We equip university robotics laboratories. Each one fits its own sensors, computer and grippers to a small electric four-wheel research robot, so we need a bare driving platform that the customer can drill and build on. Students drive it indoors and over dry paving between buildings, in short runs of a few minutes, over carpet tiles, ramps and cable covers. It gets lifted by hand, run into door frames and repaired on a bench. Tyres must not tear carpet when it turns.

The laboratories already own battery packs, chargers and spare hobby wheels, and these must fit.

| Need | Target or limit |
|---|---|
| Robots a year | 20 |
| Payload, centred on top | 2 kg |
| Flat top, nothing standing above it | at least 320 × 220 mm |
| Storage bay, wheels straight | 460 × 360 × 220 mm |
| Mass without payload | 4 kg at most |
| Speed on the level, laden | at least 4 m/s |
| Ramp, laden | 10° for one minute |
| Turning circle, wall to wall | 2.0 m at most |
| Ground clearance, laden and standing | at least 20 mm |
| Travel measurement | steps of 10 mm or finer, with direction |
| Side knock at a wheel's tread | 165 N without damage |
| Stop button | latching, standard 22 mm hole, red on yellow (ISO 13850); stands a 100 N palm blow; stops the drive without software |
| Battery | 7.2 V NiMH stick packs, 131 to 139 × 47 × 24 mm, changed without tools |
| Wheels | interchange on the common 12 mm hexagon |
| Cost to make | about €2,500 each, with tooling spread over 60 robots |

**Design reasoning**

At the brief's limits the laden robot weighs 6 kg. A 10° ramp then takes 6 × 9.81 × sin 10° = 10 N, and I add 3 N for rolling. Tyres of 124 mm roll over cable covers and still leave height for a deck below 220 mm. On their 62 mm radius the ramp needs 0.8 N m, and 4 m/s needs about 620 rpm.

**Turning without tearing the carpet**

Skid steering has the simplest running gear. But it drags all four tyres sideways, which tears carpet and spoils the travel measurement, and a 2 m turning circle doesn't need it. So the front wheels steer and the rear wheels drive. Driving all four would add a second differential and two steered joints. The rear tyres carry about half of 59 N and at a low friction of 0.6 hold 17 N, against the 13 N needed.

The wheelbase is 285 mm and the track 260 mm. One servo turns the inner wheel about 35° and the outer 20°, which puts the rear axle's middle on a radius of about 0.6 m. The front tyres stand 24 mm outboard of their kingpins. Two tyres at 15 N and a high friction of 0.8 need 2 × 15 × 0.8 × 0.024 = 0.6 N m. The servo's 1 N m on a 20.8 mm horn gives 48 N, or 1.6 N m on the 33 mm steering arms. A sprung saver takes the knocks, and a heel on each knuckle stops the wheel at 40°.

Four rigid wheels would leave one in the air on a cable cover crossed at a slant, so each corner gets a lower arm, a camber link and an oil-filled shock. The shocks close 15 mm, which gives the wheels about 28 mm of bump. The rear springs of 2.1 N/mm act at about half the wheel's movement, so the wheel feels 0.57 N/mm. The payload puts 5.8 N on each rear wheel and sinks it 10 mm.

**From 15,000 rpm to a running student's pace**

A brushed 540 motor suits the 7.2 V packs and costs little. One gear pair of 17 to 1 with a 13-tooth pinion of module 0.6 would need a wheel of 133 mm, larger than the tyre. I split the reduction: 13 to 78 teeth under a dust cover, then 20 to 57 through an idler in a closed case, 17.1 to 1 in all. Free speed is 877 rpm, or 5.7 m/s. The controller's 30 A limit gives 0.136 N m at the motor, hence 0.136 × 17.1 × 0.85 = 2.0 N m at the wheels. The motor's continuous 0.035 N m gives only 0.5, so the ramp is a short-time duty.

A friction clutch in the spur protects the teeth. Six pads at 14 mm radius under 120 N slip at 2 × 0.3 × 120 × 0.014 = 1.0 N m, above the motor's 0.82 there. Top shaft, idler and differential run in ball bearings with 0.2 mm of end play, so the case cannot pinch them. Spur planets inside the ring gear make the differential, since my gear supplier can hob them. The half shafts have pinned ball ends and slide on a greased hexagon.

**What twenty a year can pay for**

The chassis and gear case need nineteen different plastic pieces. Even at €3,000 a mould, that is €950 on each of 60 robots, more than a third of the cost aim. So I print most of them in PETG, and drill or bore the fits afterwards. The gearbox halves and gear cover are ASA, because the motor can lies 0.3 mm from the case. Printing also lets the tub hold the servo pocket and battery bay in one piece.

Lower arms and knuckles take the blows first, so they are milled from PA6 plate. They are symmetrical, so one program serves both sides. Only the tyre gets a mould: hollow treaded rubber has no cheap way round one. Shock parts, axles and pins are turned, and the gears are hobbed.

The deck is 2 mm 5052 sheet, 367 × 250 mm, laser-cut and folded down 11 mm all round. At 3 mm it would gain over a quarter of a kilogram. Its screws lie flush, and its cut rims are broken 0.3 mm for hands.

**Current, and stopping it**

The motor's current passes a 30 A fuse and the speed controller, then a 12 A thermal breaker and a relay on its way to the motor. All of these sit on one laminate tray that is wired on the bench and unplugs as a unit. The stop button breaks the 6 V supply of both servo and relay coil. The relay then drops and shorts the motor, which brakes with no firmware involved. A tripped breaker drops the relay too. The four sockets on the 6 V rail all differ, so no swapped lead can bypass the button.

The motor's 2.5 mm² leads snap into keyholes on the rear tower, and the sensor's lead into one on the tub. The display ribbon hangs in a loop on the left, clear of the battery's way out on the right.

**Putting it together, and taking it apart**

Differential, gears and motor are built into the gearbox on the bench. The bulkheads locate in the tub by two pips each, a round hole on one side and a slot on the other taking up the scatter of prints. The gearbox slides into its fork from behind and is held by two bolts. Arms, shocks and hubs follow, then servo and skid from below, tray, deck and wheels. The gear cover comes off with the suspension in place. The servo drops out between the skid's rails once its saver is off.

**The check**

Size is met: 414 × 327 × 200 mm. The flat top is met, 359 × 242 mm inside the bends. Mass is to be tested: 3.5 kg is my budget, and the first robot will be weighed. The 2 kg payload is met: 20 N even at the deck's rear edge bends the sheet with 11 MPa on average, or 26 MPa if only the 106 mm over the rear tower bear it, against a yield of about 190 MPa.

Speed works out at about 5.3 m/s laden, to be tested. The ramp is met for force, 0.8 of 2.0 N m, at about 12 A by estimate, or 11 A at the 5.5 kg I expect; a minute's motor heating is to be tested. The turning circle comes to about 1.7 m, to be tested on carpet tiles, which must come through untorn.

Standing clearance is met: the tie under the gearbox is 36.5 mm up, and 26 mm with the payload. Full bump leaves only some 9 mm, since the gearbox hangs low. Whether the laden robot grounds on a cable cover at speed is still open, and must be tried before release; if it does, the rear shocks must close less. Travel measurement is met: one of 57 ring-gear teeth is 390 / 57 = 6.8 mm, and two channels give direction.

The side knock is missed, on paper, at the axle and the hub bearings. The kingpin bears it: the caster block's jaw presses it with 165 × 62 / 25.2 + 82 = 490 N, at a lever of about 4 mm. A 3 mm pin would see 740 MPa, beyond the yield of 303 steel, and take a set, so the kingpin is 4 mm thick and of 42CrMo4, and sees 490 × 4 / 6.3 = 310 MPa. The 5 mm axle sees 165 × 62 / 12.3 = 830 MPa at its outer bearing, about its steel's yield, with a 2 mm cross hole close by to weaken it, and the two hub bearings, 7 mm apart, take 1,460 N each, several times their static rating. Before release the axle must be thicker and its bearings larger and further apart, in sizes still to be worked out, and the hubs will grow with them. The other pins and screws and the plastic pieces are to be tested too: I estimate 16 MPa across the layers in the shock towers' bosses, against the 17 I allow. A head-on run into a door frame isn't worked out yet; the bumper, front arms and bulkhead have to prove themselves in one first.

The stop button latches and sits in a 22.3 mm hole for the standard size, and its circuit and colours meet the brief. The palm blow gives 14 MPa in the bracket's neck, and the whole mounting is to be tested. The battery is met in size: a 139 mm pack squeezes the foam pad to 3.5 mm, a 131 mm one relies on the strap, and both slide out without tools. Packs with another plug fit through an adapter lead that comes in the box, with the robot's plug at one end and at the other the mate of the plug that the laboratory names with its order. Its 2.5 mm² wires bear 33 A, 30 for the motor and 3 for the 6 V supply, and it stays on the robot, since a new plug on the pack would shut out its charger. Where the pack's own plug is rated for less, its warming in the 10 s before the breaker ends a stall is to be tested before the first delivery. The 12 mm hexagon is met.

Cost is not costed, and must be added up from suppliers' prices before release; printing, the single mould, symmetrical pieces and hobby-grade bought parts serve it. One weakness lies outside the targets: nothing holds the robot on a slope once stopped. The shorted motor only slows it, and users would have to chock it. So before release the top shaft must get a spring-applied brake that bites whenever the relay drops, of at least 0.44 N m, twice the 10 × 0.062 / 2.85 = 0.22 N m of the laden 10° ramp, since linings wear and pick up grease; its room, mass and current are still to be worked out. The stronger hubs, the brake and the adapter lead are not in the model yet: it still has the 5 mm axle with its two bearings 7 mm apart.

design.py (build123d, millimetres) builds the pieces and their assembly, and ends with product, the parts list, where each made piece names the folder of its shop programs. Its other words: bodies: what moves as one, the first standing still; joins: how the copies of a body hold; joints: a tree, each at 0 in the pose drawn; stops: copies that meet at the end of a range; loops: pins that close a linkage; couples: gears, screws, belts and cables; rolls: how it runs on the floor; springs: their two ends; cables: drawn only; order: each copy with the way it comes from, and how far; show: about six seconds of the product at work; along: threaded on before the wire is fixed; carries: the load of its use; yearly: how many are made in a year; spec: the ratings, loads, sizes and flows of such a product; drives: what moves each axis; tools: tool points with their payload. Part 1 of 4:

FILE: design.py
"""Four-wheel research robot: a 1:10 monster-truck chassis with rear drive, under a bare aluminium deck.

x runs to the rear, y to the robot's right and z up. Each axle has a frame (u, y, w) with its origin midway
between the wheel centres: u lies along the hinge pins and w stands square to them.
"""

import math
from types import SimpleNamespace

from build123d import *


# ---- Whole robot
WHEELBASE, TRACK, TYRE_R = 285, 260, 62
LEFT, RIGHT = SIDES = (-1, 1)
KICK, CASTER = 25, 5  # rake of the front hinge pins; lean of the kingpins
PLAY = 0.25  # end play between printed pieces that move
RUNNING, PRESS = 0.05, 0.006  # on a turned shaft's diameter; a bearing seat is k5
END_PLAY = 0.1  # at each of a shaft's two ball bearings, so that no stack pinches them
EDGE = 0.3  # lead-in chamfer
DRILL_POINT = 0.3  # length of a 118 degree point, in diameters
PILOT, CLEAR = 2.3, 3.3  # holes for ST2.9 thread-forming screws
PILOT_DEPTH = 9

# ---- Deck
DECK_X, DECK_WIDTH, DECK_TOP = (-158, 209), 250, 200
DECK_SHEET, DECK_BEND, DECK_EDGE, DECK_MITRE = 2, 2, 11, 6
DECK_BREAK = 0.3  # on both sides of the cut rims and mitres, where hands lift the robot
DECK_UNDER = DECK_TOP - DECK_SHEET
# The stop button leans out from the deck's right edge, where a palm strikes it from above or from the side
STOP_AT, STOP_LEAN, STOP_D, STOP_PANEL, STOP_LENGTH, BRACKET_WIDTH = (75, 141.5, 174.5), 45, 22, 6, 32, 36  # in the standard 22 mm hole
STOP_SCREWS = [(STOP_AT[0] + end * 11, 113) for end in SIDES]
DECK_SCREWS = [*[(x, side * 47) for x in (-105, 118) for side in SIDES], *STOP_SCREWS]
DECK_HOLE, DECK_SINK = 3.7, 6.3  # the head of an ISO 7046 M3 lies flush
INSERT_D, INSERT_LENGTH = 4, 6
PAD_WIDTH, PAD_DEPTH = 12, 8

# ---- Tub
TUB_Z, TUB_RIM, TUB_TAIL, TUB_HALF, NOSE_HALF = 87, 104, 125.5, 33, 29.5
TUB_WALL, TUB_FLOOR = 2.4, 3
NOSE_RIB, NOSE_RIB_END, NOSE_FLUTE = (15.5, 20), -92, (1.8, 0.8)
FLOOR_Z = TUB_Z + TUB_FLOOR
BATTERY_X, BATTERY_WIDTH, BATTERY_HEIGHT, BATTERY_Z = (-60, 75), 47, 24, 93
BATTERY_AXIS = BATTERY_Z + BATTERY_HEIGHT / 2
STRAP_X, STRAP_WIDTH, STRAP_THICK = 18, 20, 1.2
BAY_END, BAY_SIDE, BAY_SILL, BAY_RAMP, BAY_RIBS = 0.5, 0.5, 97, 20, (-44, -15, 48)
BAY_PAD, BAY_PAD_SQUEEZE, FINGER_AT, FINGER_D = (8, 36, 14), 1, (1.5, 0), 22  # a finger lifts the pack through the floor
BAY_X = (BATTERY_X[0] - BAY_PAD[0] + BAY_PAD_SQUEEZE, BATTERY_X[1] + BAY_END)
RAIL_SCREWS, RAIL_Z, RAIL_HEIGHT, RAIL_THICK = (-61, 63), 112, 8, 2  # the bar along the left rim

# ---- Suspension
ARM_THICK, INNER_FORK, INNER_EAR, OUTER_EAR, OUTER_GRIP = 8, (-38, 8), 8, 6, 30
INNER_GRIP = INNER_FORK[1] - INNER_FORK[0]
LUG = (INNER_FORK[0] + INNER_EAR + PLAY, INNER_FORK[1] - INNER_EAR - PLAY)  # a bulkhead between an arm's ears
PIN_D, PIN_HOLE, PIN_END = 3, 3.1, 2.2
KINGPIN_D, KINGPIN_HOLE = 4, 4.1  # thicker for side knocks; the same clips fit shafts of 3 to 4 mm
LONG_PIN, SHORT_PIN = INNER_GRIP + 0.4, OUTER_GRIP + 0.4  # between the clips, with room for a print that comes out large
CLIP_GROOVE, CLIP_WIDTH, CLIP_THICK, CLIP_D = 2.3, 0.7, 0.6, 6  # DIN 6799 2.3
LINK_LENGTH, EYE_WIDTH, EYE_D, EYE_HOLE = 58, 5, 8, 4.1
SHOULDER_D, SHOULDER, SHOULDER_THREAD = 4, EYE_WIDTH + 2 * PLAY, 5.5  # the shoulder is drawn tight on a brass insert
FOOT_EAR, FOOT_SHOULDER, FOOT_THREAD, ARM_CORNER, ARM_EDGE = 4.5, 20, 6, 2.5, 1  # a shock's lower screw passes both ears to a lock nut
TOWER_GAP = 9.5  # from a tower's face to the plane of its shocks
BOSS_TIP, BOSS_ROOT, BOSS_RELIEF = 10, 16, (4.2, 3)  # their bosses are broad, since the layers lie across them, and cut back for the caps


def polar(origin, length, angle):
    return origin[0] + length * math.cos(math.radians(angle)), origin[1] + length * math.sin(math.radians(angle))


def suspension(**sizes):
    """One axle's sizes, with the pivots that follow from them as (y, w) on the right side."""
    axle = SimpleNamespace(**sizes)
    axle.arm_end = polar(axle.arm_root, axle.arm_length, axle.arm_angle)
    axle.link_end = polar(axle.link_root, LINK_LENGTH, axle.link_angle)
    axle.shock_foot = polar(axle.arm_root, axle.shock_along, axle.arm_angle)
    axle.shock_head = polar(axle.shock_foot, SHOCK_LENGTH + axle.eye_extra, 90 + axle.shock_lean)
    axle.shock_u = axle.tower[0] - TOWER_GAP
    axle.link_u = axle.link_seat + SHOULDER / 2
    axle.nose = axle.shock_u - SHOULDER / 2 - FOOT_EAR
    axle.fork = (axle.fork_u - OUTER_GRIP / 2, axle.fork_u + OUTER_GRIP / 2)
    axle.boss = (axle.fork[0] + OUTER_EAR + PLAY, axle.fork[1] - OUTER_EAR - PLAY)
    return axle


# ---- Shocks: body and caps are measured from the upper eye, rod and cup from the lower one
# Each holds 1.4 ml of 350 cSt silicone oil; the air left above it takes up the rod, in place of a bladder
SHOCK_LENGTH, SHOCK_BUMP, SHOCK_DROOP = 83, 15, 5
SHOCK_D, SHOCK_BORE, SHOCK_COLLAR, ROD_D, ROD_GUIDE = 12.6, 10, 16.6, 3, 3.1
SHOCK_MOUTH, SHOCK_NECK, SHOCK_SEAT, SHOCK_FLOOR, SHOCK_END, SHOCK_NOSE = -9.7, -16, -18, -34, -45, -48
CAP_THREAD, GLAND_THREAD, FINE_PITCH = 14, 10, 1
CAP_CEILING, CAP_FLATS, GLAND_MOUTH, GLAND_D = -8.5, -5, -38.5, 13.4
CAP_TAPPED, GLAND_TAPPED = 5.8, 4.9  # both bear on shoulders in bump; their threads carry under 20 N
SEAL_BORE, SEAL_DEPTH, SEAL_CORD = 5.6, 3.6, 1.5
EYE_FLATS, EYE_SHOULDER, EYE_STEM, CUP_SEAT = 11, 12, 6, 17.5
EYE_TOP = SHOCK_LENGTH - SHOCK_BUMP + SHOCK_NOSE
ROD_THREAD, PISTON_THICK, PISTON_PORT, PISTON_PORT_R = 8, 2, 1, 3.7
ROD_FOOT = EYE_TOP - ROD_THREAD
PISTON_Z = SHOCK_LENGTH + SHOCK_DROOP + SHOCK_FLOOR + CLIP_THICK
SPRING_WIRE, SPRING_D = 1.5, 17
SPRING_FITTED = SHOCK_LENGTH + SHOCK_SEAT - CUP_SEAT

# Springs of 1.7 N/mm in front and 2.1 at the rear carry the robot within 2 mm of the height drawn, and stay seated at full droop; the payload takes 10 of the 28 mm of bump
FRONT = suspension(frame=Pos(-WHEELBASE / 2, 0, TYRE_R) * Rot(0, KICK, 0), arm_root=(34.5, 0), arm_length=60, arm_angle=-9, fork_u=-3, link_root=(37, 24), link_angle=-6, link_seat=-5,
                   shock_along=35, shock_lean=28, eye_extra=0, spring_coils=8, spring_free=53, tower=(-13, -5))
# The rear links lie in the tower's plane, so that the gear cover comes off past them
REAR = suspension(frame=Pos(WHEELBASE / 2, 0, TYRE_R), arm_root=(30, -14), arm_length=74, arm_angle=-1, fork_u=0, link_root=(40, 22), link_angle=-2, link_seat=-17,
                  shock_along=42, shock_lean=22, eye_extra=13, spring_coils=6.5, spring_free=54.5, tower=(-17, -11))

# ---- Front bulkhead, tower, bumper, skid and deck mount
BASE_HALF, FRONT_CHEEK, TONGUE = 4, (20, 29), 3
FRONT_CHEEK_Y = 24
FRONT_BULKHEAD_SCREWS = [(x, side * FRONT_CHEEK_Y) for x in (-121, -108) for side in SIDES]
FRONT_TOWER_SCREWS = [(side * y, w) for y, w in ((FRONT_CHEEK_Y, 10.5), (15, 16.5)) for side in SIDES]
FRONT_TOWER_TOP, FRONT_TOWER_HALF, TOWER_EDGE, SPOT_FACE = 74, 45, 1, 0.4
BUMPER_HALF, BUMPER_FOOT, BUMPER_HEIGHT = 30, (-47, -9), 21
BUMPER_SCREWS = [(-23, side * 8) for side in SIDES]
SKID_RAIL, SKID_Z, SKID_THICK, SKID_KNEE, SKID_HEEL = (22, 28), 48, 4, -100, -58
SKID_Y = sum(SKID_RAIL) / 2
SKID_PLATE, SKID_NOSE_U, SKID_TAIL_X = (-13, 12), -7, -54  # its plate under the bulkhead, and its screws
MOUNT_X, MOUNT_BAR, MOUNT_WINDOW = (-122, -117), (153, 156.5), (29, 136, 148)
POST_Y, POST_D, POST_GUSSET = 58, 8, 9
MOUNT_FOOT, MOUNT_SCREWS = 6, [(side * 39.5, 66) for side in SIDES]
DISPLAY_Z, DISPLAY_BOARD, DISPLAY_BEZEL, DISPLAY_GLASS, DISPLAY_HOLES = 166, (80, 36, 1.6), (71, 24, 7), (64.5, 16), (75, 31)
DISPLAY_X = MOUNT_X[1] + PLAY + DISPLAY_BEZEL[2]  # front of its board
DISPLAY_SCREWS = [(side * DISPLAY_HOLES[0] / 2, DISPLAY_Z - DISPLAY_HOLES[1] / 2) for side in SIDES]
TOGGLE_AT, TOGGLE_PANEL = (MOUNT_X[1] - 3, -48.5, 165), 3

# ---- Rear bulkhead and tower, in the rear frame
CASE_HALF, FORK_PLAY, FORK_LEAD = 16.5, 0.15, 1
REAR_CHEEK, REAR_CHEEK_Y = (CASE_HALF + FORK_PLAY, 24.5), 20.5
REAR_TOP, REAR_BOTTOM, REAR_TOE, REAR_HEEL, REAR_TOWER_HALF = TUB_Z - TYRE_R, -18, -90, -42, 42
REAR_TIE, REAR_TIE_KNEE = (-25.5, -22), -8  # the floor dips under the gearbox, and ties the ends of both lugs together
REAR_BULKHEAD_SCREWS = [(u, side * REAR_CHEEK_Y) for u in (-78, -36) for side in SIDES]
REAR_TOWER_SCREWS = [(side * y, w) for y, w in ((REAR_CHEEK_Y, 20), (26, 35)) for side in SIDES]
HEAD_ROOM, TOWER_SINK = 6.4, 2  # counterbores; the tower's upper screws are sunk, clear of the gear cover
# Two ribs brace the tower and the deck fore and aft; their feet are screwed through the tub's floor to the bulkhead
RIB_THICK, RIB_FOOT, RIB_FOOT_THICK, RIB_FRONT = 5, (83, 103), 3, 94
RIB_SCREWS = [(88.5, side * REAR_CHEEK_Y) for side in SIDES]

# ---- Screws through the tub's floor, and the pips that locate both bulkheads in it
FLOOR_SCREWS = [*FRONT_BULKHEAD_SCREWS, *[(WHEELBASE / 2 + u, y) for u, y in REAR_BULKHEAD_SCREWS], *[(SKID_TAIL_X, side * SKID_Y) for side in SIDES]]
# Each bulkhead's left pip stands in a round hole; its right one, in a slot across the tub, only keeps it square
SPIGOT_D, SPIGOT_HEIGHT, SPIGOT_LEAD, SPIGOT_HOLE, SPIGOT_SLOT = 3, 2.5, 0.5, 3.2, 4.4
SPIGOTS = [(x, side * y) for x, y in ((-114.5, FRONT_CHEEK_Y), (WHEELBASE / 2 - 66, REAR_CHEEK_Y)) for side in SIDES]

# ---- Hubs and wheels, measured outward from the kingpin's line
HUB_Y, HUB_D, HUB_END = 106, 16, 16.5
BEARING_BORE, BEARING_D, BEARING_WIDTH, BEARING_LAND, BEARING_LIP = 5, 11, 5, 6.8, 9.2  # 685
BEARING_SEAT = BEARING_D - 0.04  # tight in plastic; a lip and the axle locate each bearing both ways
HUB_BEARINGS, HUB_MOUTH = (4.5, HUB_END - BEARING_WIDTH), 4
HEX_AF, HEX_Z, DRIVE_PIN, DISH_THICK = 12, (17, 22), 2, 3  # the standard 12 mm wheel hexagon
PIN_SEAT = DRIVE_PIN - 0.01  # reamed under size, so that the m6 pins are tight
HEX_PIN_Z, DISH_Z = sum(HEX_Z) / 2, HEX_Z[1] + DISH_THICK
AXLE_THREAD, AXLE_PITCH, AXLE_RELIEF, AXLE_END = 4, 0.7, 3, 31
WHEEL_Z = TRACK / 2 - HUB_Y
RIM_HALF, RIM_LIP, RIM_SEAT, RIM_WALL, LIP_WIDTH, BEAD_WIDTH = 24, 32.5, 28.5, 2, 2, 6
WHEEL_HOLES, WHEEL_HOLE_R, WHEEL_HOLE_D = 8, 20, 4
DISH_BLEND, LIP_BLEND = 4, 3
TYRE_HALF, TYRE_WALL, LUG_HEIGHT, LUG_COUNT, LUG_WIDTH, LUG_SWEEP = 33, 2, 4.5, 20, 9, 20
FOAM_D, FOAM_THICK = 108, 16

# ---- Steering
KNUCKLE_HALF, KNUCKLE_NOSE, KNUCKLE_THROAT, KNUCKLE_MOUTH = 10, 5, 3.2, BEARING_D + 2 * EDGE  # the inner bearing goes in between the ears
JAW_R, SPINE_Y, CASTER_GUSSET = 5, -5.5, 7
# A heel on each knuckle meets the back of its caster block 4 degrees past full steering, and 11 before the tie rod's dead centre; the tie rods then hold the other wheel too
LOCK, LOCK_FACE, HEEL_REACH, HEEL_HALF, HEEL_END = 40, 5.5, 12, 5, 14
KINGPIN_LEAN = Rot(0, CASTER - KICK, 0)  # in the front frame
STEERING_ARM, STEERING_ARM_THICK, STEERING_EYE = (33, -13), 4, 4.5  # aimed at the middle of the rear axle (Ackermann)
SERVO_X, SERVO_LUG_Z, SERVO_BODY, SERVO_HOLES = -92, 95, (40, 20, 38), (48, 10)  # a standard servo, output down
SERVO_MIDDLE, SERVO_LUG, SERVO_HEAD, SPLINE_D = SERVO_X - 10, 2.5, 10, 6
SERVO_LUGS, SERVO_SEAT, SERVO_PAD = (54.4, 18), SERVO_LUG_Z + SERVO_LUG, 7.5  # it goes in from below, against a pad above its lugs
SERVO_SCREWS = [(SERVO_MIDDLE + end * SERVO_HOLES[0] / 2, side * SERVO_HOLES[1] / 2) for end in SIDES for side in SIDES]
SAVER_Z, SAVER_TOP, SAVER_ARM, SAVER_SPREAD, SPLINE_END = 70, 84, 20, 5.6, 80
BALL_D, BALL_LENGTH, BALL_WASHER, ROD_END_SHANK, ROD_END_THREAD = 7, 9, 0.5, 19, 9
STEER_RANGE = 45  # at the servo; the inner wheel turns 35 and the outer 20

# ---- Gearbox, in the rear frame (u, w)
MODULE, DIFF_MODULE, PRESSURE_ANGLE, BACKLASH = 0.6, 0.5, 20, 0.06


def gear(module, teeth, shift, start, end):
    return SimpleNamespace(module=module, teeth=teeth, shift=shift, start=start, end=end, tip=round(module * (teeth + 2 + 2 * shift), 2))


DIFF_INSIDE, RING_HALF, LID_FACE, DIFF_BEARING = 7.7, 8.7, 10.5, (11, 15)
PINION = gear(MODULE, 13, 0.3, 23, 29)
SPUR = gear(MODULE, 78, -0.3, 23.5, 28.5)
TOP_GEAR = gear(MODULE, 20, 0, -6, 6)
IDLER = gear(MODULE, 30, 0, -5.5, 5.5)
RING = gear(MODULE, 57, 0, -5, 5)
SUN = gear(DIFF_MODULE, 20, 0, 3.6, DIFF_INSIDE - 0.1)
PLANET = gear(DIFF_MODULE, 12, 0.3, -3.2, DIFF_INSIDE - 0.1)
RATIO = SPUR.teeth / PINION.teeth * RING.teeth / TOP_GEAR.teeth


def centres(a, b):
    return a.module * (a.teeth + b.teeth) / 2


TOP_REACH, TOP_ANGLE, MOTOR_ANGLE = 38.2, 63, -24
TOP_AT = polar((0, 0), TOP_REACH, TOP_ANGLE)
MOTOR_AT = polar(TOP_AT, centres(PINION, SPUR), MOTOR_ANGLE)
IDLER_ANGLE = TOP_ANGLE + math.degrees(math.acos((centres(RING, IDLER) ** 2 + TOP_REACH**2 - centres(IDLER, TOP_GEAR) ** 2) / (2 * centres(RING, IDLER) * TOP_REACH)))
IDLER_AT = polar((0, 0), centres(RING, IDLER), IDLER_ANGLE)
PLANET_R, PLANET_GAP, JOURNAL, JOURNAL_DEPTH = 8.15, 6.3, 3, 2  # the journals run in blind holes, which keep the grease in
PLANET_ANGLES = [pair + side * math.degrees(math.asin(PLANET_GAP / 2 / PLANET_R)) for pair in (90, 270) for side in SIDES]
RING_BORE, LID_D, LID_HUB, DIFF_BEARING_D = 24.4, 32, 10, 15  # 6700 bearings
LID_SCREWS = [polar((0, 0), 14.2, angle) for angle in (0, 120, 240)]
LID_HOLE, LID_THREAD, LID_TAPPED = 2.2, 2, 5
LID_PIN, LID_PIN_LENGTH, LID_PIN_DEPTH, PIN_SLIP = polar((0, 0), 14.2, 180), 6, 4.5, DRIVE_PIN + 0.03  # a hardened dowel in each face of the ring, pressed home with about 1 kN, clocks and drives its lid
SUN_HUB, SUN_PIN_Z = 8, 1.9  # the pin is tight in the shaft, and free in the sun that it keys
TOP_BEARING, IDLER_PIN, GEAR_ROOM = 10, 24, 0.8
TOP_ABUTMENT, LID_ABUTMENT = TOP_BEARING - END_PLAY, DIFF_BEARING[0] - END_PLAY
IDLER_HOLE, IDLER_DEPTH = BEARING_BORE + 0.03, IDLER_PIN / 2 + PLAY
CASE_SCREWS, CASE_SINK = [(-3.5, 40), (24.5, 2), (17, 52)], 1  # from the left, into the motor plate
CASE_FIXINGS, FIXING_HOLE, FIXING_NUT, FIXING_NUT_DEPTH = [(-28, 13), (-32, -7)], 3.1, 5.7, 4.5  # bolts through both cheeks and both halves
CASE_PINS, CASE_PIN_D, CASE_PIN_LENGTH = [(-20, 13), (21, 13)], 3, 10
CASE_PIN_HOLE, CASE_PIN_DEPTH = {LEFT: CASE_PIN_D - 0.03, RIGHT: CASE_PIN_D + 0.03}, CASE_PIN_LENGTH / 2 + 0.5
CASE_NOSE, SENSOR_D, SENSOR_COLLAR, SENSOR_SQUARE, SENSOR_LENGTH = -38, 6, (-29, -27), 7, 22
SENSOR_TIP = -RING.tip / 2 - 0.5
MOTOR_D, MOTOR_LENGTH, MOTOR_PILOT, MOTOR_HOLES, MOTOR_SHAFT, MOTOR_FLAT, SHAFT_END = 36, 50, 13, 25, 3.175, 1.3, 33  # a 540 can
MOTOR_SCREWS = [polar(MOTOR_AT, MOTOR_HOLES / 2, MOTOR_ANGLE + side * 90) for side in SIDES]
PINION_HUB, PINION_BORE, SET_SCREW, SET_SCREW_Z = 6.6, MOTOR_SHAFT + 0.025, 2, 31
PLATE_THICK, MESH_TRAVEL = 3, 2
PLATE_FACE = CASE_HALF + PLATE_THICK
COVER_R, COVER_MOTOR_R, COVER_WALL, COVER_TOP, DOME_D, DOME_TOP, COVER_EAR = 27, 20, 1.6, 35.5, 16, 54, 3
COVER_SCREWS = [polar(MOTOR_AT, COVER_MOTOR_R + 3.8, 60), polar(MOTOR_AT, COVER_MOTOR_R + 3.8, -65), polar(TOP_AT, COVER_R + 3.8, 228)]
SLIPPER_D, SLIPPER_PLATE, SLIPPER_GAP, SLIPPER_FLATS = 36, 1.5, 0.5, 4.2
SLIPPER_START, SLIPPER_END = SPUR.start - SLIPPER_GAP - SLIPPER_PLATE, SPUR.end + SLIPPER_GAP + SLIPPER_PLATE
# Six hard pads slide in holes through the spur and rub on the steel plates: under the spring's 120 N (0.6 MPa, friction 0.3) they slip at 1 N m, which is 2.9 N m at the wheels.
# The spring is closed 5 mm at 24 N/mm, so 0.5 mm of wear costs a tenth of that; the nut has 1.5 mm left to take it up
SLIPPER_PADS, SLIPPER_PAD_HOLE = [polar((0, 0), 14, 60 * k) for k in range(6)], 7
SLIPPER_PAD_D, SLIPPER_PAD = SLIPPER_PAD_HOLE - RUNNING, SPUR.end - SPUR.start + 2 * SLIPPER_GAP
SLIPPER_WIRE, SLIPPER_SPRING_D, SLIPPER_COILS, SLIPPER_FITTED, SLIPPER_FREE, TOP_SHAFT_END = 1.5, 9, 5, 13.5, 18.5, 51

# ---- Half shafts: pinned balls in cups, and a greased hexagon that slides between them
INNER_JOINT, OUTER_JOINT = 28, 99
CUP_D, CUP_BORE, CUP_LIP, CUP_FLOOR = 12, 9.2, 2.5, 5.2
SHAFT_D, NECK_D, NECK_END, BARREL_D, BARREL_LENGTH, FORK_WIDTH, FORK_ROOT = 9, 5, 9, 4, 8, 2.5, 3.3
SLEEVE_END, SLEEVE_DEPTH, SLEEVE_BORE, PLUNGER_START, PLUNGER_END, PLUNGE = 42, 20, 6.1, 25, 45, 2
SLIDER_AF, SLIDER_DEPTH, SLIDER_CORNERS, SLIDER_NOSE = 6, 9, 6.7, 5.9

# ---- Electronics
TRAY_X, TRAY_HALF, TRAY_Z, TRAY_THICK = (-104.5, 102), 36, 147, 2
TRAY_TOP = TRAY_Z + TRAY_THICK
TRAY_SCREWS = [(x, side * y) for x, y in ((-99, 31), (97, REAR_CHEEK_Y)) for side in SIDES]
TRAY_NOTCH = (-96, 22)  # a way for the logic switch's leads
SPACER_LENGTH, SPACER_AF, BOARD_THICK, BOARD_X, BOARD_HALF = 15, 6, 1.6, (-105, 34), 32
BOARD_Z = TRAY_Z - SPACER_LENGTH - BOARD_THICK
SPACERS = [(x, side * 27.5) for x in (-72, -36, 26) for side in SIDES]
# All that carries the motor's current stands on the tray, which is wired on the bench and unplugs as one
ESC_AT, ESC_SIZE = (-48, 0), (34, 32, 16)
FUSE_AT, LOGIC_FUSE_AT, FUSE_SIZE = (7, 16), (84, 0), (30, 12, 14)
BREAKER_AT, BREAKER_SIZE = (-8, -4), (26, 12, 16)
RESET_X, RESET_D, RESET_HEIGHT, SIGNAL_TABS, TAB_HEIGHT = -6, 6, 8, (5, 10), 6  # on its top: the reset button, which a finger reaches from the left, and the auxiliary contact
RELAY_AT, RELAY_SIZE, BLADE_HEIGHT = (32, -10), (28, 28, 25), 9
RELAY_BLADES = {"make": (-9, 6), "common": (9, 6), "break": (0, -4), "coil plus": (-4, 11), "coil minus": (4, 11)}
# Two connectors of different sizes face outward at the tray's edges: the mouth, the housing's width, and half the pitch of its poles
PLUG_MOUTH, PLUG_HEIGHT, PLUG_GRIP, PLUG_NOSE, PLUG_SOCKET, PLUG_EAR = TRAY_HALF + 3, 8, 15, 7, 12, (7, 4.5)
BATTERY_PLUG = SimpleNamespace(frame=Pos(48, PLUG_MOUTH, TRAY_TOP) * Rot(0, 0, 90), width=16, pole=3.6)
MOTOR_PLUG = SimpleNamespace(frame=Pos(60, -PLUG_MOUTH, TRAY_TOP) * Rot(0, 0, -90), width=13, pole=3)
TRIMMER_AT, PROGRAMMER_AT = (-84, 28), (-12, -21.5)  # first pins of the contrast trimmer, which is set from the right, and of the programming header
PROGRAMMER_WAY, PROGRAMMER_WAY_D = (PROGRAMMER_AT[0] + 1.3, PROGRAMMER_AT[1] - 2.5), 15  # a hole in the tray
# Sockets on the board: x, y of the mouth, the way it faces in degrees, poles, kind
# All are keyed, and each of the four on the 6 V rail takes its own plug only, so that no lead can feed the relay past the stop switch
SOCKET_KINDS = {"PH": (2, 2.6, 0), "XH": (2.5, 3.5, 3), "VH": (3.96, 4, 9)}  # pitch, height, and from the mouth to the contact: JST PH (2 A), XH (3 A) and VH (10 A)
SOCKETS = {"power": (-54, -BOARD_HALF, 270, 2, "PH"), "display": (-90.5, -BOARD_HALF, 270, 12, "PH"), "servo": (-62, BOARD_HALF, 90, 3, "XH"), "throttle": (-47.5, BOARD_HALF, 90, 4, "XH"),
           "odometer": (BOARD_X[1], -14, 0, 4, "PH"), "serial": (-5, BOARD_HALF, 90, 4, "PH"), "stop": (BOARD_X[1], 12, 0, 2, "VH"), "relay": (12, BOARD_HALF, 90, 3, "PH"),
           "switch": (BOARD_X[0], 16, 180, 2, "PH")}
# Leads, and the keyholes that hold them: the motor's on the rear tower as (y, w), the odometer's on the tub's side
POWER_D, SENSOR_LEAD_D, SIGNAL_D, RIBBON_D, KEYHOLE_WALL = 2.8, 2.4, 1.5, 1.3, 1.8
MOTOR_KEYHOLES, SENSOR_KEYHOLE, SENSOR_LEAN = [(-29, 52), (-36, 39.5)], (79, -TUB_HALF - 2.5, TUB_Z + 3), 25

X, Y, Z = Vector(1, 0, 0), Vector(0, 1, 0), Vector(0, 0, 1)
CUT = Mode.SUBTRACT
ON_BASE = (Align.CENTER, Align.CENTER, Align.MIN)


# ---- Features that many pieces share


def spot(frame, x, y, z):
    return (frame * Pos(x, y, z)).position


def way(frame, direction):
    return spot(frame, *direction) - frame.position


def raked(x, z):
    """A point of the robot's side view as (u, w) in the front frame."""
    point = spot(FRONT.frame.inverse(), x, 0, z)
    return point.X, point.Z


def level(u, w):
    """A point of the front frame as (x, z) in the robot's side view."""
    point = spot(FRONT.frame, u, 0, w)
    return point.X, point.Z


def both_sides(half):
    return [*half, *[(-y, z) for y, z in reversed(half)]]


def outline(corners, radius=0):
    with BuildSketch() as sketch:
        with BuildLine():
            FilletPolyline(*corners, radius=radius, close=True) if radius else Polyline(*corners, close=True)
        make_face()
    return sketch.sketch


def heading_to(a, b):
    return math.degrees(math.atan2(b[1] - a[1], b[0] - a[0]))


def touching(point, centre, radius, side):
    """Where a tangent from a point meets a circle."""
    return polar(centre, radius, heading_to(centre, point) + side * math.degrees(math.acos(radius / math.dist(point, centre))))


def belted(a, radius_a, b, radius_b):
    """Two circles and the tangents between them."""
    heading = heading_to(a, b)
    spread = math.degrees(math.acos((radius_a - radius_b) / math.dist(a, b)))
    ends = [polar(centre, radius, heading + turn) for centre, radius, turn in ((a, radius_a, spread), (a, radius_a, -spread), (b, radius_b, -spread), (b, radius_b, spread))]
    with BuildSketch() as sketch:
        with BuildLine():
            ThreePointArc(ends[0], polar(a, radius_a, heading + 180), ends[1])
            Line(ends[1], ends[2])
            ThreePointArc(ends[2], polar(b, radius_b, heading), ends[3])
            Line(ends[3], ends[0])
        make_face()
    return sketch.sketch


def prism(sketch, axis, start, end, mode=Mode.ADD, frame=Location()):
    """Extrudes a sketch of (y, z), (x, z) or (x, y) between two stations of the third axis."""
    plane, direction = {"x": (Plane.YZ, X), "y": (Plane.XZ, Y), "z": (Plane.XY, Z)}[axis]
    extrude(frame * Pos(direction * min(start, end)) * plane.location * sketch, abs(end - start), dir=way(frame, direction), mode=mode)


def block(xs, ys, zs, mode=Mode.ADD, frame=Location()):
    with Locations(frame * Pos(sum(xs) / 2, sum(ys) / 2, sum(zs) / 2)):
        Box(abs(xs[1] - xs[0]), abs(ys[1] - ys[0]), abs(zs[1] - zs[0]), mode=mode)


def peg(diameter, start, direction, length, mode=Mode.ADD):
    with Locations(Plane(start, z_dir=direction)):
        Cylinder(diameter / 2, length, align=ON_BASE, mode=mode)


def hole(diameter, start, direction, depth):
    peg(diameter, start, direction, depth, CUT)


def seat(diameter, start, direction, depth):
    """A bore with a lead-in chamfer at its mouth."""
    hole(diameter, start, direction, depth)
    with Locations(Plane(start, z_dir=direction)):
        Cone(diameter / 2 + EDGE, diameter / 2, EDGE, align=ON_BASE, mode=CUT)


def pivot(diameter, start, direction, length):
    """A through bore with a lead-in at each end."""
    seat(diameter, start, direction, length)
    seat(diameter, Vector(start) + Vector(direction) * length, -Vector(direction), length / 2)


def reamed(diameter, start, direction, depth):
    """A blind hole that ends in the drill's point."""
    hole(diameter, start, direction, depth)
    with Locations(Plane(Vector(start) + Vector(direction) * depth, z_dir=direction)):
        Cone(diameter / 2, 0, DRILL_POINT * diameter, align=ON_BASE, mode=CUT)


def keyhole(diameter, start, direction, length, opening):
    """A slit ring that a lead snaps into."""
    peg(diameter + 2 * KEYHOLE_WALL, start, direction, length)
    hole(diameter + 0.2, start, direction, length)
    with Locations(Plane(start, x_dir=opening, z_dir=direction)):
        Box(diameter + KEYHOLE_WALL, 0.75 * diameter, length, align=(Align.MIN, Align.CENTER, Align.MIN), mode=CUT)


def hexagon(across_flats):
    with BuildSketch() as sketch:
        RegularPolygon(across_flats / 2, 6, major_radius=False)
    return sketch.sketch


def across(side, span):
    return side * span[0], side * span[1]


def stepped(start, *steps, edge=EDGE, bore=False):
    """A turned profile as (diameter, z) from steps of (diameter, end); corners that face an end are chamfered."""
    sign, points, sizes = -1 if bore else 1, [], [d for d, _ in steps]
    for k, (d, end) in enumerate(steps):
        breaks = []
        for others in (sizes[:k], sizes[k + 1:]):
            rise = min([sign * (d - other) / 2 for other in others], default=2 * edge)
            breaks.append(round(min(edge, rise * 0.8, (end - start) / 3), 2) if rise > 0 and d else 0)
        points += [(d - sign * 2 * breaks[0], start), (d, start + breaks[0])] if breaks[0] else [(d, start)]
        points += [(d, end - breaks[1]), (d - sign * 2 * breaks[1], end)] if breaks[1] else [(d, end)]
        start = end
    return points


def turned(outside, inside=None, mode=Mode.ADD):
    """Revolves a profile about z. A third number in a point is the radius of the arc that leads to it."""
    inside = inside or [(0, outside[0][1]), (0, outside[-1][1])]
    loop = [*outside, *reversed(inside), outside[0][:2]]
    with BuildSketch(Plane.XZ) as section:
        with BuildLine():
            for a, b in zip(loop, loop[1:]):
                ends = (a[0] / 2, a[1]), (b[0] / 2, b[1])
                if math.dist(*ends) > 1e-6:
                    RadiusArc(*ends, -b[2]) if len(b) == 3 else Line(*ends)
        make_face()
    revolve(section.sketch, Axis.Z, mode=mode)


def cut_teeth(wheel):
    """Involute gaps in a turned blank; a tooth stands on +x."""
    angle, pitch = math.radians(PRESSURE_ANGLE), wheel.module * wheel.teeth / 2
    base, root, over = pitch * math.cos(angle), pitch + wheel.module * (wheel.shift - 1.25), wheel.tip / 2 + 0.02
    thickness = wheel.module * (math.pi / 2 + 2 * wheel.shift * math.tan(angle)) - BACKLASH

    def flank(radius, side):
        slope = math.acos(min(base / radius, 1))
        half_tooth = thickness / 2 / pitch + math.tan(angle) - angle - math.tan(slope) + slope
        return polar((0, 0), radius, side * math.degrees(math.pi / wheel.teeth - half_tooth))

    foot = max(root, base)
    with BuildSketch() as gap:
        with BuildLine():
            for side in SIDES:
                ThreePointArc(flank(foot, side), flank((foot + over) / 2, side), flank(over, side))
                if foot > root:
                    Line(flank(root, side), flank(foot, side))
            Line(flank(root, LEFT), flank(root, RIGHT))
            Polyline(flank(over, LEFT), (over + wheel.module, 0), flank(over, RIGHT))
        make_face()
    with BuildSketch() as gaps:
        with PolarLocations(0, wheel.teeth, start_angle=180 / wheel.teeth):
            add(gap.sketch)
    prism(gaps.sketch, "z", wheel.start, wheel.end, CUT)


# ---- Chassis


def make_deck():
    length, drop = DECK_X[1] - DECK_X[0], DECK_BEND + DECK_SHEET
    with BuildPart() as deck:
        Box(length - 2 * drop, DECK_WIDTH - 2 * drop, DECK_SHEET, align=ON_BASE)
        for turn, reach, span in ((0, length, DECK_WIDTH), (90, DECK_WIDTH, length), (180, length, DECK_WIDTH), (270, DECK_WIDTH, length)):
            frame, half = Rot(0, 0, turn) * Pos(reach / 2 - drop, 0, -DECK_BEND), span / 2 - drop
            with BuildSketch(mode=Mode.PRIVATE) as fold:
                Circle(drop)
                Circle(DECK_BEND, mode=CUT)
                Rectangle(drop, drop, align=Align.MIN, mode=Mode.INTERSECT)
            prism(fold.sketch, "y", -half, half, frame=frame)
            with BuildPart(mode=Mode.PRIVATE) as flange:
                prism(outline(both_sides([(half, 0), (half - DECK_MITRE, drop - DECK_EDGE)])), "x", DECK_BEND, drop)
                chamfer([edge for side in flange.faces().filter_by(Axis.X) for edge in side.edges().sort_by(Axis.Z)[:-1]], DECK_BREAK)
            add(frame * flange.part)
        with Locations(*[(x - sum(DECK_X) / 2, y, DECK_SHEET) for x, y in DECK_SCREWS]):
            CounterSinkHole(DECK_HOLE / 2, DECK_SINK / 2, counter_sink_angle=90)
    return deck.part


SENSOR_RISE = way(Rot(0, -SENSOR_LEAN, 0), Z)


def make_tub():
    nose, tower_back = level(FRONT.tower[1], 20)[0], FRONT.tower[1]
    with BuildPart() as tub:
        for inset, bottom, mode in ((0, TUB_Z, Mode.ADD), (TUB_WALL, FLOOR_Z, CUT)):
            half = [(nose, NOSE_HALF - inset), (-116, NOSE_HALF - inset), (-100, TUB_HALF - inset), (TUB_TAIL - inset, TUB_HALF - inset)]
            prism(outline([*half, *[(x, -y) for x, y in reversed(half)]]), "z", bottom, TUB_RIM, mode)
        # Raked nose that backs the front tower, open in the middle for the servo
        lean = math.tan(math.radians(KICK))
        nose_x = [level(tower_back, 0)[0] + (z - level(tower_back, 0)[1]) * lean for z in (TUB_Z, TUB_RIM)]
        wall = outline([(nose_x[0], TUB_Z), (nose_x[0] + 3, TUB_Z), (nose_x[1] + 3, TUB_RIM), (nose_x[1], TUB_RIM)])
        for side in SIDES:
            prism(wall, "y", side * 12, side * NOSE_HALF)
        block((tower_back - 30, tower_back), (-TUB_HALF, TUB_HALF), (0, 70), CUT, FRONT.frame)
        for side in SIDES:  # a rib runs up each half of the nose, between two flutes, and back along the floor
            prism(outline([(nose_x[0] + 1, TUB_Z), (NOSE_RIB_END, TUB_Z), (NOSE_RIB_END, TUB_RIM), (nose_x[1] + 1, TUB_RIM)]), "y", *across(side, NOSE_RIB))
            for y, step in zip(NOSE_RIB, SIDES):
                block((tower_back, tower_back + NOSE_FLUTE[1]), across(side, (y, y + step * NOSE_FLUTE[0])), (0, 70), CUT, FRONT.frame)
        # Servo pad, open below for the lugs, with a notch for the lead
        (length, width, _), pad_half = SERVO_BODY, SERVO_LUGS[0] / 2 + 2
        block((SERVO_MIDDLE - pad_half, SERVO_MIDDLE + pad_half), (-13, 13), (TUB_Z, SERVO_SEAT + SERVO_PAD))
        for half, y, top in ((SERVO_LUGS[0] / 2, width / 2, SERVO_SEAT), (length / 2, width / 2, SERVO_SEAT + SERVO_PAD)):
            block((SERVO_MIDDLE - half - PLAY, SERVO_MIDDLE + half + PLAY), (-y - PLAY, y + PLAY), (TUB_Z, top), CUT)
        block((SERVO_MIDDLE, SERVO_MIDDLE + length / 2 + 2), (-2.8, 2.8), (TUB_Z, SERVO_SEAT + SERVO_PAD), CUT)
        for x, y in SERVO_SCREWS:
            hole(PILOT, (x, y, SERVO_SEAT), Z, SERVO_PAD)
        # Battery bay: cross ribs, end walls, guides on the left, ramps and a broad sill on the right, slots for the strap
        inside, guide, slot = (-TUB_HALF + 1, TUB_HALF - 1), BATTERY_WIDTH / 2 + BAY_SIDE, BATTERY_WIDTH / 2 + 2.5
        ramp_foot = slot - (BAY_SILL - BATTERY_Z) / math.tan(math.radians(BAY_RAMP))
        front, back = BAY_X[0] - TUB_WALL, BAY_X[1] + TUB_WALL
        block((front, BAY_X[0]), inside, (TUB_Z, TUB_RIM))
        block((BAY_X[1], back), inside, (TUB_Z, TUB_RIM - 3))
        block(BAY_X, (slot, inside[1]), (TUB_Z, BAY_SILL))
        for x in (*BAY_RIBS, STRAP_X):
            block((x - 1, x + 1), inside, (TUB_Z, BATTERY_Z))
        for x in BAY_RIBS:
            block((x - 1, x + 1), (inside[0], -guide), (TUB_Z, TUB_RIM - 2))
            prism(outline([(ramp_foot, BATTERY_Z), (slot, BAY_SILL), (slot, BATTERY_Z)]), "x", x - 1, x + 1)
        for side in SIDES:
            block((STRAP_X - STRAP_WIDTH / 2 - 1, STRAP_X + STRAP_WIDTH / 2 + 1), across(side, (BATTERY_WIDTH / 2, slot)), (TUB_Z, BATTERY_Z), CUT)
        prism(outline([(front, BAY_SILL), (back, BAY_SILL), (back + 10, TUB_RIM), (front - 10, TUB_RIM)]), "y", slot, TUB_HALF, CUT)
        hole(FINGER_D, (*FINGER_AT, TUB_Z), Z, TUB_FLOOR)
        # The left side: a raised tab, lugs for the rail, and a keyhole for the odometer's lead
        block((3, 14), (-TUB_HALF - 1, inside[0]), (TUB_RIM - 8, TUB_RIM))
        for x in RAIL_SCREWS:
            block((x - 3.5, x + 3.5), (-TUB_HALF, -guide), (TUB_Z, RAIL_Z + RAIL_HEIGHT / 2))
            hole(PILOT, (x, -TUB_HALF, RAIL_Z), Y, 8)
        keyhole(SENSOR_LEAD_D, Vector(SENSOR_KEYHOLE) - SENSOR_RISE * 6, SENSOR_RISE, 9, -Y)
        block((nose, TUB_TAIL), (-2 * TUB_HALF, 0), (0, TUB_Z), CUT)
        for y, w in REAR_TOWER_SCREWS[2:]:
            block((TUB_TAIL - 11, TUB_TAIL), (y - 5, y + 5), (TUB_Z, TYRE_R + w + 4))
            hole(PILOT, (TUB_TAIL, y, TYRE_R + w), -X, 11)
        for x, y in (*FLOOR_SCREWS, *RIB_SCREWS):
            hole(CLEAR, (x, y, TUB_Z), Z, TUB_FLOOR)
            hole(HEAD_ROOM, (x, y, FLOOR_Z), Z, BAY_SILL - FLOOR_Z)
        for x, y in SPIGOTS[::2]:
            seat(SPIGOT_HOLE, (x, y, TUB_Z), Z, TUB_FLOOR)
        with BuildSketch(Plane.XY.offset(TUB_Z)) as slots:
            with Locations(*SPIGOTS[1::2]):
                SlotOverall(SPIGOT_SLOT, SPIGOT_HOLE, rotation=90)
        extrude(slots.sketch, TUB_FLOOR, mode=CUT)
        chamfer(tub.edges(Select.LAST).group_by(Axis.Z)[0], EDGE)
    return tub.part


def make_side_rail():
    """Fences the battery on the left."""
    span = RAIL_SCREWS[1] - RAIL_SCREWS[0]
    with BuildPart() as rail:
        with BuildSketch():
            RectangleRounded(span + 10, RAIL_HEIGHT, 2)
            with GridLocations(span, 0, 2, 1):
                Circle(CLEAR / 2, mode=CUT)
        extrude(amount=RAIL_THICK)
    return rail.part


def make_bay_pad():
    thick, width, height = BAY_PAD
    with BuildPart() as pad:
        Box(height, width, thick, align=ON_BASE)
    return pad.part


STOP = Pos(STOP_AT) * Rot(-STOP_LEAN, 0, 0)


def make_stop_bracket():
    """Hangs under the deck, passes below its folded edge, and ends in the stop button's panel"""
    edge, under, half = DECK_WIDTH / 2 - DECK_SHEET - DECK_BEND - 0.5, DECK_TOP - DECK_EDGE - 0.5, BRACKET_WIDTH / 2
    heel, rise = STOP_SCREWS[0][1] - 21, (under - STOP_AT[2]) / math.sin(math.radians(STOP_LEAN))
    panel = [tuple(spot(STOP, 0, along, depth))[1:] for along, depth in ((-rise, 0), (half - 1, 0), (half - 1, -STOP_PANEL), (1 - half, -STOP_PANEL))]
    with BuildPart() as bracket:
        prism(outline([(heel, DECK_UNDER), (edge, DECK_UNDER), (edge, under), *panel, (STOP_SCREWS[0][1] - 3, panel[-1][1]), (heel, DECK_UNDER - 5)], 1.5), "x", STOP_AT[0] - half, STOP_AT[0] + half)
        seat(STOP_D + 0.3, STOP_AT, way(STOP, -Z), STOP_PANEL)
        for x, y in STOP_SCREWS:
            hole(INSERT_D, (x, y, DECK_UNDER), -Z, PAD_DEPTH)
    return bracket.part


def hinge_lugs(axle, inner_y):
    """The two lugs that the lower arms swing on."""
    y, w = axle.arm_root
    for side in SIDES:
        block(LUG, (side * inner_y, side * y), (w - ARM_THICK / 2, w + ARM_THICK / 2))
        peg(ARM_THICK, (LUG[0], side * y, w), X, LUG[1] - LUG[0])
        pivot(PIN_HOLE, (LUG[0], side * y, w), X, LUG[1] - LUG[0])


def pip(start, direction):
    """Locates a bulkhead in the tub's floor; its tip is a lead-in."""
    peg(SPIGOT_D, start, direction, SPIGOT_HEIGHT - SPIGOT_LEAD)
    with Locations(Plane(start, z_dir=direction).offset(SPIGOT_HEIGHT - SPIGOT_LEAD)):
        Cone(SPIGOT_D / 2, SPIGOT_D / 2 - SPIGOT_LEAD, SPIGOT_LEAD, align=ON_BASE)


def make_front_bulkhead():
    back, to_frame = FRONT.tower[1], FRONT.frame.inverse()
    top = raked(-103, TUB_Z)
    corner = (back, top[1] - (top[0] - back) * math.tan(math.radians(KICK)))
    with BuildPart() as bulkhead:
        hinge_lugs(FRONT, 0)
        for side in SIDES:
            prism(outline([(back, -BASE_HALF), (LUG[1], -BASE_HALF), (7, 4), (7, 20), raked(-103, TUB_Z - 10), top, corner]), "y", *across(side, FRONT_CHEEK))
            for y in (14, 19):
                prism(outline([(LUG[0], BASE_HALF), (FRONT.tower[0] - PLAY, BASE_HALF), (FRONT.tower[0] - PLAY, 12.5), (-18, 12.5)]), "y", side * y - 1, side * y + 1)
        block((back, 5), (-FRONT_CHEEK_Y, FRONT_CHEEK_Y), (13, 20))
        for y, w in FRONT_TOWER_SCREWS:
            hole(PILOT, (back, y, w), X, PILOT_DEPTH)
        for x, y in FRONT_BULKHEAD_SCREWS:
            hole(PILOT, spot(to_frame, x, y, TUB_Z), way(to_frame, -Z), 8)
        for x, y in SPIGOTS[:2]:
            pip(spot(to_frame, x, y, TUB_Z), way(to_frame, Z))
        for u, y in (*BUMPER_SCREWS, *[(SKID_NOSE_U, side * SKID_Y) for side in SIDES]):
            hole(PILOT, (u, y, -BASE_HALF), Z, 2 * BASE_HALF)
    return bulkhead.part


def shock_bosses(axle, half, top):
    """Stand-offs for the upper shock eyes, trimmed to the tower's face, and the holes for the inserts of the shock and link screws."""
    face, height, (below, deep) = axle.shock_u + SHOULDER / 2, TOWER_GAP - SHOULDER / 2, BOSS_RELIEF
    relief = outline([(0, -below), (deep, -below), (height, deep - height - below), (0, deep - height - below)])
    for side in SIDES:
        y, w = axle.shock_head
        eye = Pos(face, side * y, w) * Rot(side * axle.shock_lean, 0, 0)
        with BuildPart(mode=Mode.PRIVATE) as boss:
            with Locations(eye * Rot(0, 90, 0)):
                Cone(BOSS_TIP / 2, BOSS_ROOT / 2, height, align=ON_BASE)
            prism(relief, "y", -BOSS_ROOT / 2, BOSS_ROOT / 2, CUT, eye)
            block((face, axle.tower[0]), (-half, half), (0, top), Mode.INTERSECT)
        add(boss.part)
        hole(INSERT_D, (face, side * y, w), X, INSERT_LENGTH + 1)
        y, w = axle.link_root
        hole(INSERT_D, (axle.link_seat, side * y, w), -X, PILOT_DEPTH)


def make_front_tower():
    (front, back), window, sill, arch = FRONT.tower, 24, 20.5, 13
    with BuildPart() as tower:
        with BuildSketch(mode=Mode.PRIVATE) as plate:
            add(outline(both_sides([(28, BASE_HALF), (43, 21), (41, 30), (33, 45), (33, 52), (FRONT_TOWER_HALF, 59), (FRONT_TOWER_HALF, FRONT_TOWER_TOP)])))
            corners = plate.vertices()
            fillet(corners.group_by(Axis.Y)[-1], 7)
            fillet(corners.filter_by_position(Axis.Y, 0, FRONT_TOWER_TOP - 1), 3)
        prism(plate.sketch, "x", front, back)
        fillet(tower.faces().sort_by(Axis.X)[0].edges(), TOWER_EDGE)
        # The window has stepped upper corners, and a raised sill with a rim round its lower ones
        block((front - 1.5, front), (2 - window, window - 2), (arch, sill))
        for side in SIDES:
            rim = [(window - 4, sill - 2), (window + 2, sill - 2), (window + 2, sill + 10), (window - 4, sill + 10)]
            prism(outline([(side * y, w) for y, w in rim], 1.5), "x", front - 1.5, front)
        prism(outline(both_sides([(window, sill), (window, 60.5), (window - 5, 61.5), (window - 5, 66)]), 2), "x", front - 1.5, back, CUT)
        block(FRONT.tower, (-12, 12), (BASE_HALF, arch), CUT)
        shock_bosses(FRONT, FRONT_TOWER_HALF - TOWER_EDGE, FRONT_TOWER_TOP - TOWER_EDGE)
        for y, w in FRONT_TOWER_SCREWS:
            hole(CLEAR, (front, y, w), X, back - front)
            hole(HEAD_ROOM, (front + SPOT_FACE, y, w), -X, SPOT_FACE + 1.5)
        for y, w in FRONT_TOWER_SCREWS[2:]:  # the spot faces in the sill run out through its lower edge
            block((front - 1.5, front + SPOT_FACE), (y - HEAD_ROOM / 2, y + HEAD_ROOM / 2), (arch, w), CUT)
        for y, w in MOUNT_SCREWS:
            hole(PILOT, (back, y, w), -X, back - front)
    return tower.part


BUMPER = FRONT.frame * Pos(BUMPER_FOOT[0], 0, BUMPER_FOOT[1]) * Rot(0, -KICK, 0)


def make_bumper():
    """Upright, about the foot of its face; the tongue follows the rake of the bulkhead."""
    under, top, rake = -BASE_HALF - TONGUE, polar(BUMPER_FOOT, BUMPER_HEIGHT, 90 + KICK), BUMPER.inverse() * FRONT.frame
    with BuildPart() as bumper:
        prism(outline(both_sides([(BUMPER_HALF, 0), (BUMPER_HALF - 1, BUMPER_HEIGHT)]), 2.5), "x", 0, TONGUE)
        block((BUMPER_FOOT[0], -16), (-26, 26), (under, -BASE_HALF), frame=rake)
        for y in (-24, 0, 24):  # ribs that bear on the bulkhead
            prism(outline([(BUMPER_FOOT[0], under + 1), (LUG[0], under + 1), (LUG[0], 0), (top[0] + 4.5, top[1] - 4)]), "y", y - 1.2, y + 1.2, frame=rake)
        prism(outline([(0, 0), (2, 0), (0, 4)]), "y", -BUMPER_HALF, BUMPER_HALF, CUT)  # the bevel along its foot
        for u, y in BUMPER_SCREWS:
            hole(CLEAR, spot(rake, u, y, under), way(rake, Z), TONGUE)
    return bumper.part

def make_skid():
    """Braces the bulkhead to the tub; the servo drops out between its rails."""
    under, slope = -BASE_HALF - TONGUE, math.tan(math.radians(KICK))
    nose_top, nose_low, deck = level(SKID_PLATE[0], -BASE_HALF), level(SKID_PLATE[0], under), SKID_Z + SKID_THICK
    rail = [nose_top, nose_low, (nose_low[0] + (nose_low[1] - SKID_Z) / slope, SKID_Z), (SKID_KNEE + 2, SKID_Z), (SKID_HEEL - 4, TUB_Z - 9), (SKID_TAIL_X + 5, TUB_Z - 9),
            (SKID_TAIL_X + 5, TUB_Z), (SKID_HEEL, TUB_Z), (SKID_KNEE, deck), (nose_top[0] + (nose_top[1] - deck) / slope, deck)]
    with BuildPart() as skid:
        for side in SIDES:
            prism(outline(rail), "y", *across(side, SKID_RAIL))
        block(SKID_PLATE, (-SKID_Y, SKID_Y), (under, -BASE_HALF), frame=FRONT.frame)
        for side in SIDES:
            hole(CLEAR, spot(FRONT.frame, SKID_NOSE_U, side * SKID_Y, under), way(FRONT.frame, Z), TONGUE)
            hole(PILOT, (SKID_TAIL_X, side * SKID_Y, TUB_Z), -Z, 8)
    return skid.part


def deck_pad(x, y, back, frame=Location()):
    """A pad under the deck with a hole for a brass insert"""
    reach = x + math.copysign(PAD_WIDTH / 2, x - back)
    block((back, reach), (y - PAD_WIDTH / 2, y + PAD_WIDTH / 2), (DECK_UNDER - PAD_DEPTH, DECK_UNDER), frame=frame)
    hole(INSERT_D, spot(frame, x, y, DECK_UNDER), -Z, PAD_DEPTH)


def tray_ledge(x, y, back, frame=Location()):
    reach = x + math.copysign(4.5, x - back)
    block((back, reach), (y - 4.5, y + 4.5), (TRAY_Z - PAD_DEPTH, TRAY_Z), frame=frame)
    hole(PILOT, spot(frame, x, y, TRAY_Z), -Z, PAD_DEPTH)


def make_front_mount():
    front, back = MOUNT_X
    tower_back, post_x = FRONT.tower[1], front + POST_D / 2
    with BuildPart() as mount:
        block(MOUNT_X, (-FRONT_TOWER_HALF, FRONT_TOWER_HALF), (level(tower_back, FRONT_TOWER_TOP)[1], MOUNT_BAR[0]))
        block(MOUNT_X, (-POST_Y, POST_Y), MOUNT_BAR)
        block(MOUNT_X, (-POST_Y, POST_Y), (DECK_UNDER - PAD_DEPTH, DECK_UNDER))  # top rail
        for side in SIDES:
            peg(POST_D, (post_x, side * POST_Y, MOUNT_BAR[0]), Z, DECK_UNDER - MOUNT_BAR[0])
            # A printed bar needs a gusset under each post
            gusset = [(FRONT_TOWER_HALF - 2, MOUNT_BAR[1]), (FRONT_TOWER_HALF - 2, MOUNT_BAR[0] - POST_GUSSET), (FRONT_TOWER_HALF, MOUNT_BAR[0] - POST_GUSSET), (POST_Y, MOUNT_BAR[0]), (POST_Y, MOUNT_BAR[1])]
            prism(outline([(side * y, z) for y, z in gusset]), "x", front, front + POST_D - 1)
            block((tower_back - 4, tower_back + MOUNT_FOOT), across(side, (32, FRONT_TOWER_HALF)), (60, FRONT_TOWER_TOP + 6), frame=FRONT.frame)
        block((tower_back - 12, tower_back), (-POST_Y, POST_Y), (50, FRONT_TOWER_TOP), CUT, FRONT.frame)
        for x, y in DECK_SCREWS[:2]:
            deck_pad(x, y, front)
        for x, y in TRAY_SCREWS[:2]:
            tray_ledge(x, y, back)
        half, low, high = MOUNT_WINDOW
        prism(outline(both_sides([(half, low), (half, high)]), 2), "x", front, back, CUT)
        for side in SIDES:
            block((front, front + 1.5), across(side, (half + 3.5, half + 6)), (low, high), CUT)
            block((front, front + 1.5), across(side, (half + 11.5, half + 14)), (low, high), CUT)
        for z in (MOUNT_BAR[0] - 1.5, low - 2.8):  # seams under the bar and under the window
            block((front, front + 0.8), (-half - 2, half + 2), (z, z + 1.5), CUT)
        hole(1.6, (front, 0, sum(MOUNT_BAR) / 2), X, 0.8)
        for y, z in DISPLAY_SCREWS:
            peg(5, (back, y, z), X, DISPLAY_X - back)
            hole(2.7, (front, y, z), X, DISPLAY_X - front)
        block((TOGGLE_AT[0], back), (-POST_Y, TOGGLE_AT[1] + 6), (MOUNT_BAR[1], TOGGLE_AT[2] + 9))
        hole(6.2, TOGGLE_AT, X, TOGGLE_PANEL)
        for y, w in MOUNT_SCREWS:
            hole(CLEAR, spot(FRONT.frame, tower_back, y, w), way(FRONT.frame, X), MOUNT_FOOT)
    return mount.part


def make_rear_bulkhead():
    back, (inner, outer) = REAR.tower[0], REAR_CHEEK
    belly = [(REAR_TOE, REAR_TOP), (REAR_HEEL, REAR_BOTTOM), (-20, REAR_BOTTOM), (REAR_TIE_KNEE - 2, REAR_TIE[0]), (LUG[1], REAR_TIE[0])]
    cheek = [*belly, (LUG[1], -10), (-8, -8), (-11, 6), (back, 13), (back, REAR_TOP)]
    ramp = [*belly, (LUG[1], REAR_TIE[1]), (REAR_TIE_KNEE, REAR_TIE[1]), (back, REAR_BOTTOM + 2.5), (CASE_NOSE, REAR_BOTTOM + 2.5), (CASE_NOSE, -5), (CASE_NOSE - 3, -5), (CASE_NOSE - 3, -12),
            (CASE_NOSE - 7, -12), (REAR_TOE + 4.5, REAR_TOP)]
    with BuildPart() as bulkhead:
        prism(outline(ramp), "y", -inner, inner)
        for side in SIDES:
            prism(outline(cheek), "y", *across(side, REAR_CHEEK))
            mouth = bulkhead.edges().filter_by_position(Axis.Y, side * inner - 0.01, side * inner + 0.01).filter_by_position(Axis.X, back - 0.01, 0)
            chamfer(mouth.filter_by_position(Axis.Z, REAR_BOTTOM + 1, REAR_TOP), FORK_LEAD)  # leads the gearbox in
            prism(outline([(-71, 17), (-43, 17), (-43, -8.5)], 2.5), "y", *across(side, REAR_CHEEK), CUT)  # window
        hinge_lugs(REAR, REAR_CHEEK_Y)
        for u, w in CASE_FIXINGS:
            hole(FIXING_HOLE, (u, -outer, w), Y, 2 * outer)
            prism(Pos(u, w) * hexagon(FIXING_NUT), "y", outer - FIXING_NUT_DEPTH, outer, CUT)
        for u, y in (*REAR_BULKHEAD_SCREWS, *[(x - WHEELBASE / 2, y) for x, y in RIB_SCREWS]):
            hole(PILOT, (u, y, REAR_TOP), -Z, 8.5)
        for x, y in SPIGOTS[2:]:
            pip((x - WHEELBASE / 2, y, REAR_TOP), Z)
        for y, w in REAR_TOWER_SCREWS[:2]:
            hole(PILOT, (back, y, w), -X, PILOT_DEPTH)
    return bulkhead.part


def make_rear_tower():
    """Carries the rear shocks and links, and above them the tray and the deck."""
    (front, back), to_frame, top = REAR.tower, REAR.frame.inverse(), DECK_UNDER - TYRE_R
    half = [(44.5, 13), (44.5, 34), (33, 37), (33, 42), (26, 48), (26, 58), (REAR_TOWER_HALF, 68), (REAR_TOWER_HALF, top - 14), (53, top - PAD_DEPTH)]
    rib = [(TUB_TAIL, DECK_UNDER), (TUB_TAIL - 6, DECK_UNDER), (TRAY_X[1] + 1, TRAY_Z), (RIB_FRONT, TRAY_Z - PAD_DEPTH), (RIB_FRONT, FLOOR_Z), (RIB_FOOT[1], FLOOR_Z),
           (RIB_FOOT[1], FLOOR_Z + 4), (TUB_TAIL - 13, TUB_RIM + PLAY), (TUB_TAIL, TUB_RIM + PLAY)]
    with BuildPart() as tower:
        prism(outline(both_sides([*half, (53, top)])), "x", front, back)
        fillet(tower.edges().filter_by(Axis.X).filter_by_position(Axis.Z, 0, top - 12), 2)
        block(REAR.tower, (-CASE_HALF - PLAY, CASE_HALF + PLAY), (0, 24), CUT)
        prism(outline(both_sides([(9, 46), (9, 61), (15, 71)]), 3), "x", front, back, CUT)
        prism(outline(both_sides([(13, 91), (13, top - 12)]), 3), "x", front, back, CUT)
        for side in SIDES:
            # The link swings in a notch, on an ear that bridges it in front
            y, w = REAR.link_root
            root, mouth = (side * y, w), (side * (y + 20), w + 3)
            prism(belted(root, EYE_D / 2 + 0.75, mouth, 12.5), "x", front, back, CUT)
            for rise in (-5.5, 7):
                prism(belted(root, EYE_D / 2 + 0.5, (side * (y - 3), w + rise), 3.4), "x", front - INSERT_LENGTH - 0.5, front)
        for x, y in RIB_SCREWS:
            prism(outline(rib), "y", y - RIB_THICK / 2, y + RIB_THICK / 2, frame=to_frame)
            block(RIB_FOOT, (y - 4, y + 4), (FLOOR_Z, FLOOR_Z + RIB_FOOT_THICK), frame=to_frame)
            hole(CLEAR, spot(to_frame, x, y, FLOOR_Z), Z, RIB_FOOT_THICK)
        shock_bosses(REAR, REAR_TOWER_HALF, top)
        for x, y in DECK_SCREWS[2:4]:
            deck_pad(x, y, WHEELBASE / 2 + back, to_frame)
        for x, y in TRAY_SCREWS[2:]:
            tray_ledge(x, y, WHEELBASE / 2 + back, to_frame)
        for y, w in MOTOR_KEYHOLES:
            keyhole(POWER_D, (front, y, w), X, back - front, (0, -2, 1))
        for y, w in REAR_TOWER_SCREWS:
            hole(CLEAR, (front, y, w), X, back - front)
        for y, w in REAR_TOWER_SCREWS[2:]:
            hole(HEAD_ROOM, (back, y, w), -X, TOWER_SINK)
    return tower.part


def plug_ears(plug):
    """Where a connector's two screws stand, in its own frame."""
    return [(PLUG_EAR[0] / 2 - PLUG_SOCKET, side * (plug.width + PLUG_EAR[0]) / 2) for side in SIDES]


PLUG_SCREWS = [tuple(spot(plug.frame, x, y, 0))[:2] for plug in (BATTERY_PLUG, MOTOR_PLUG) for x, y in plug_ears(plug)]
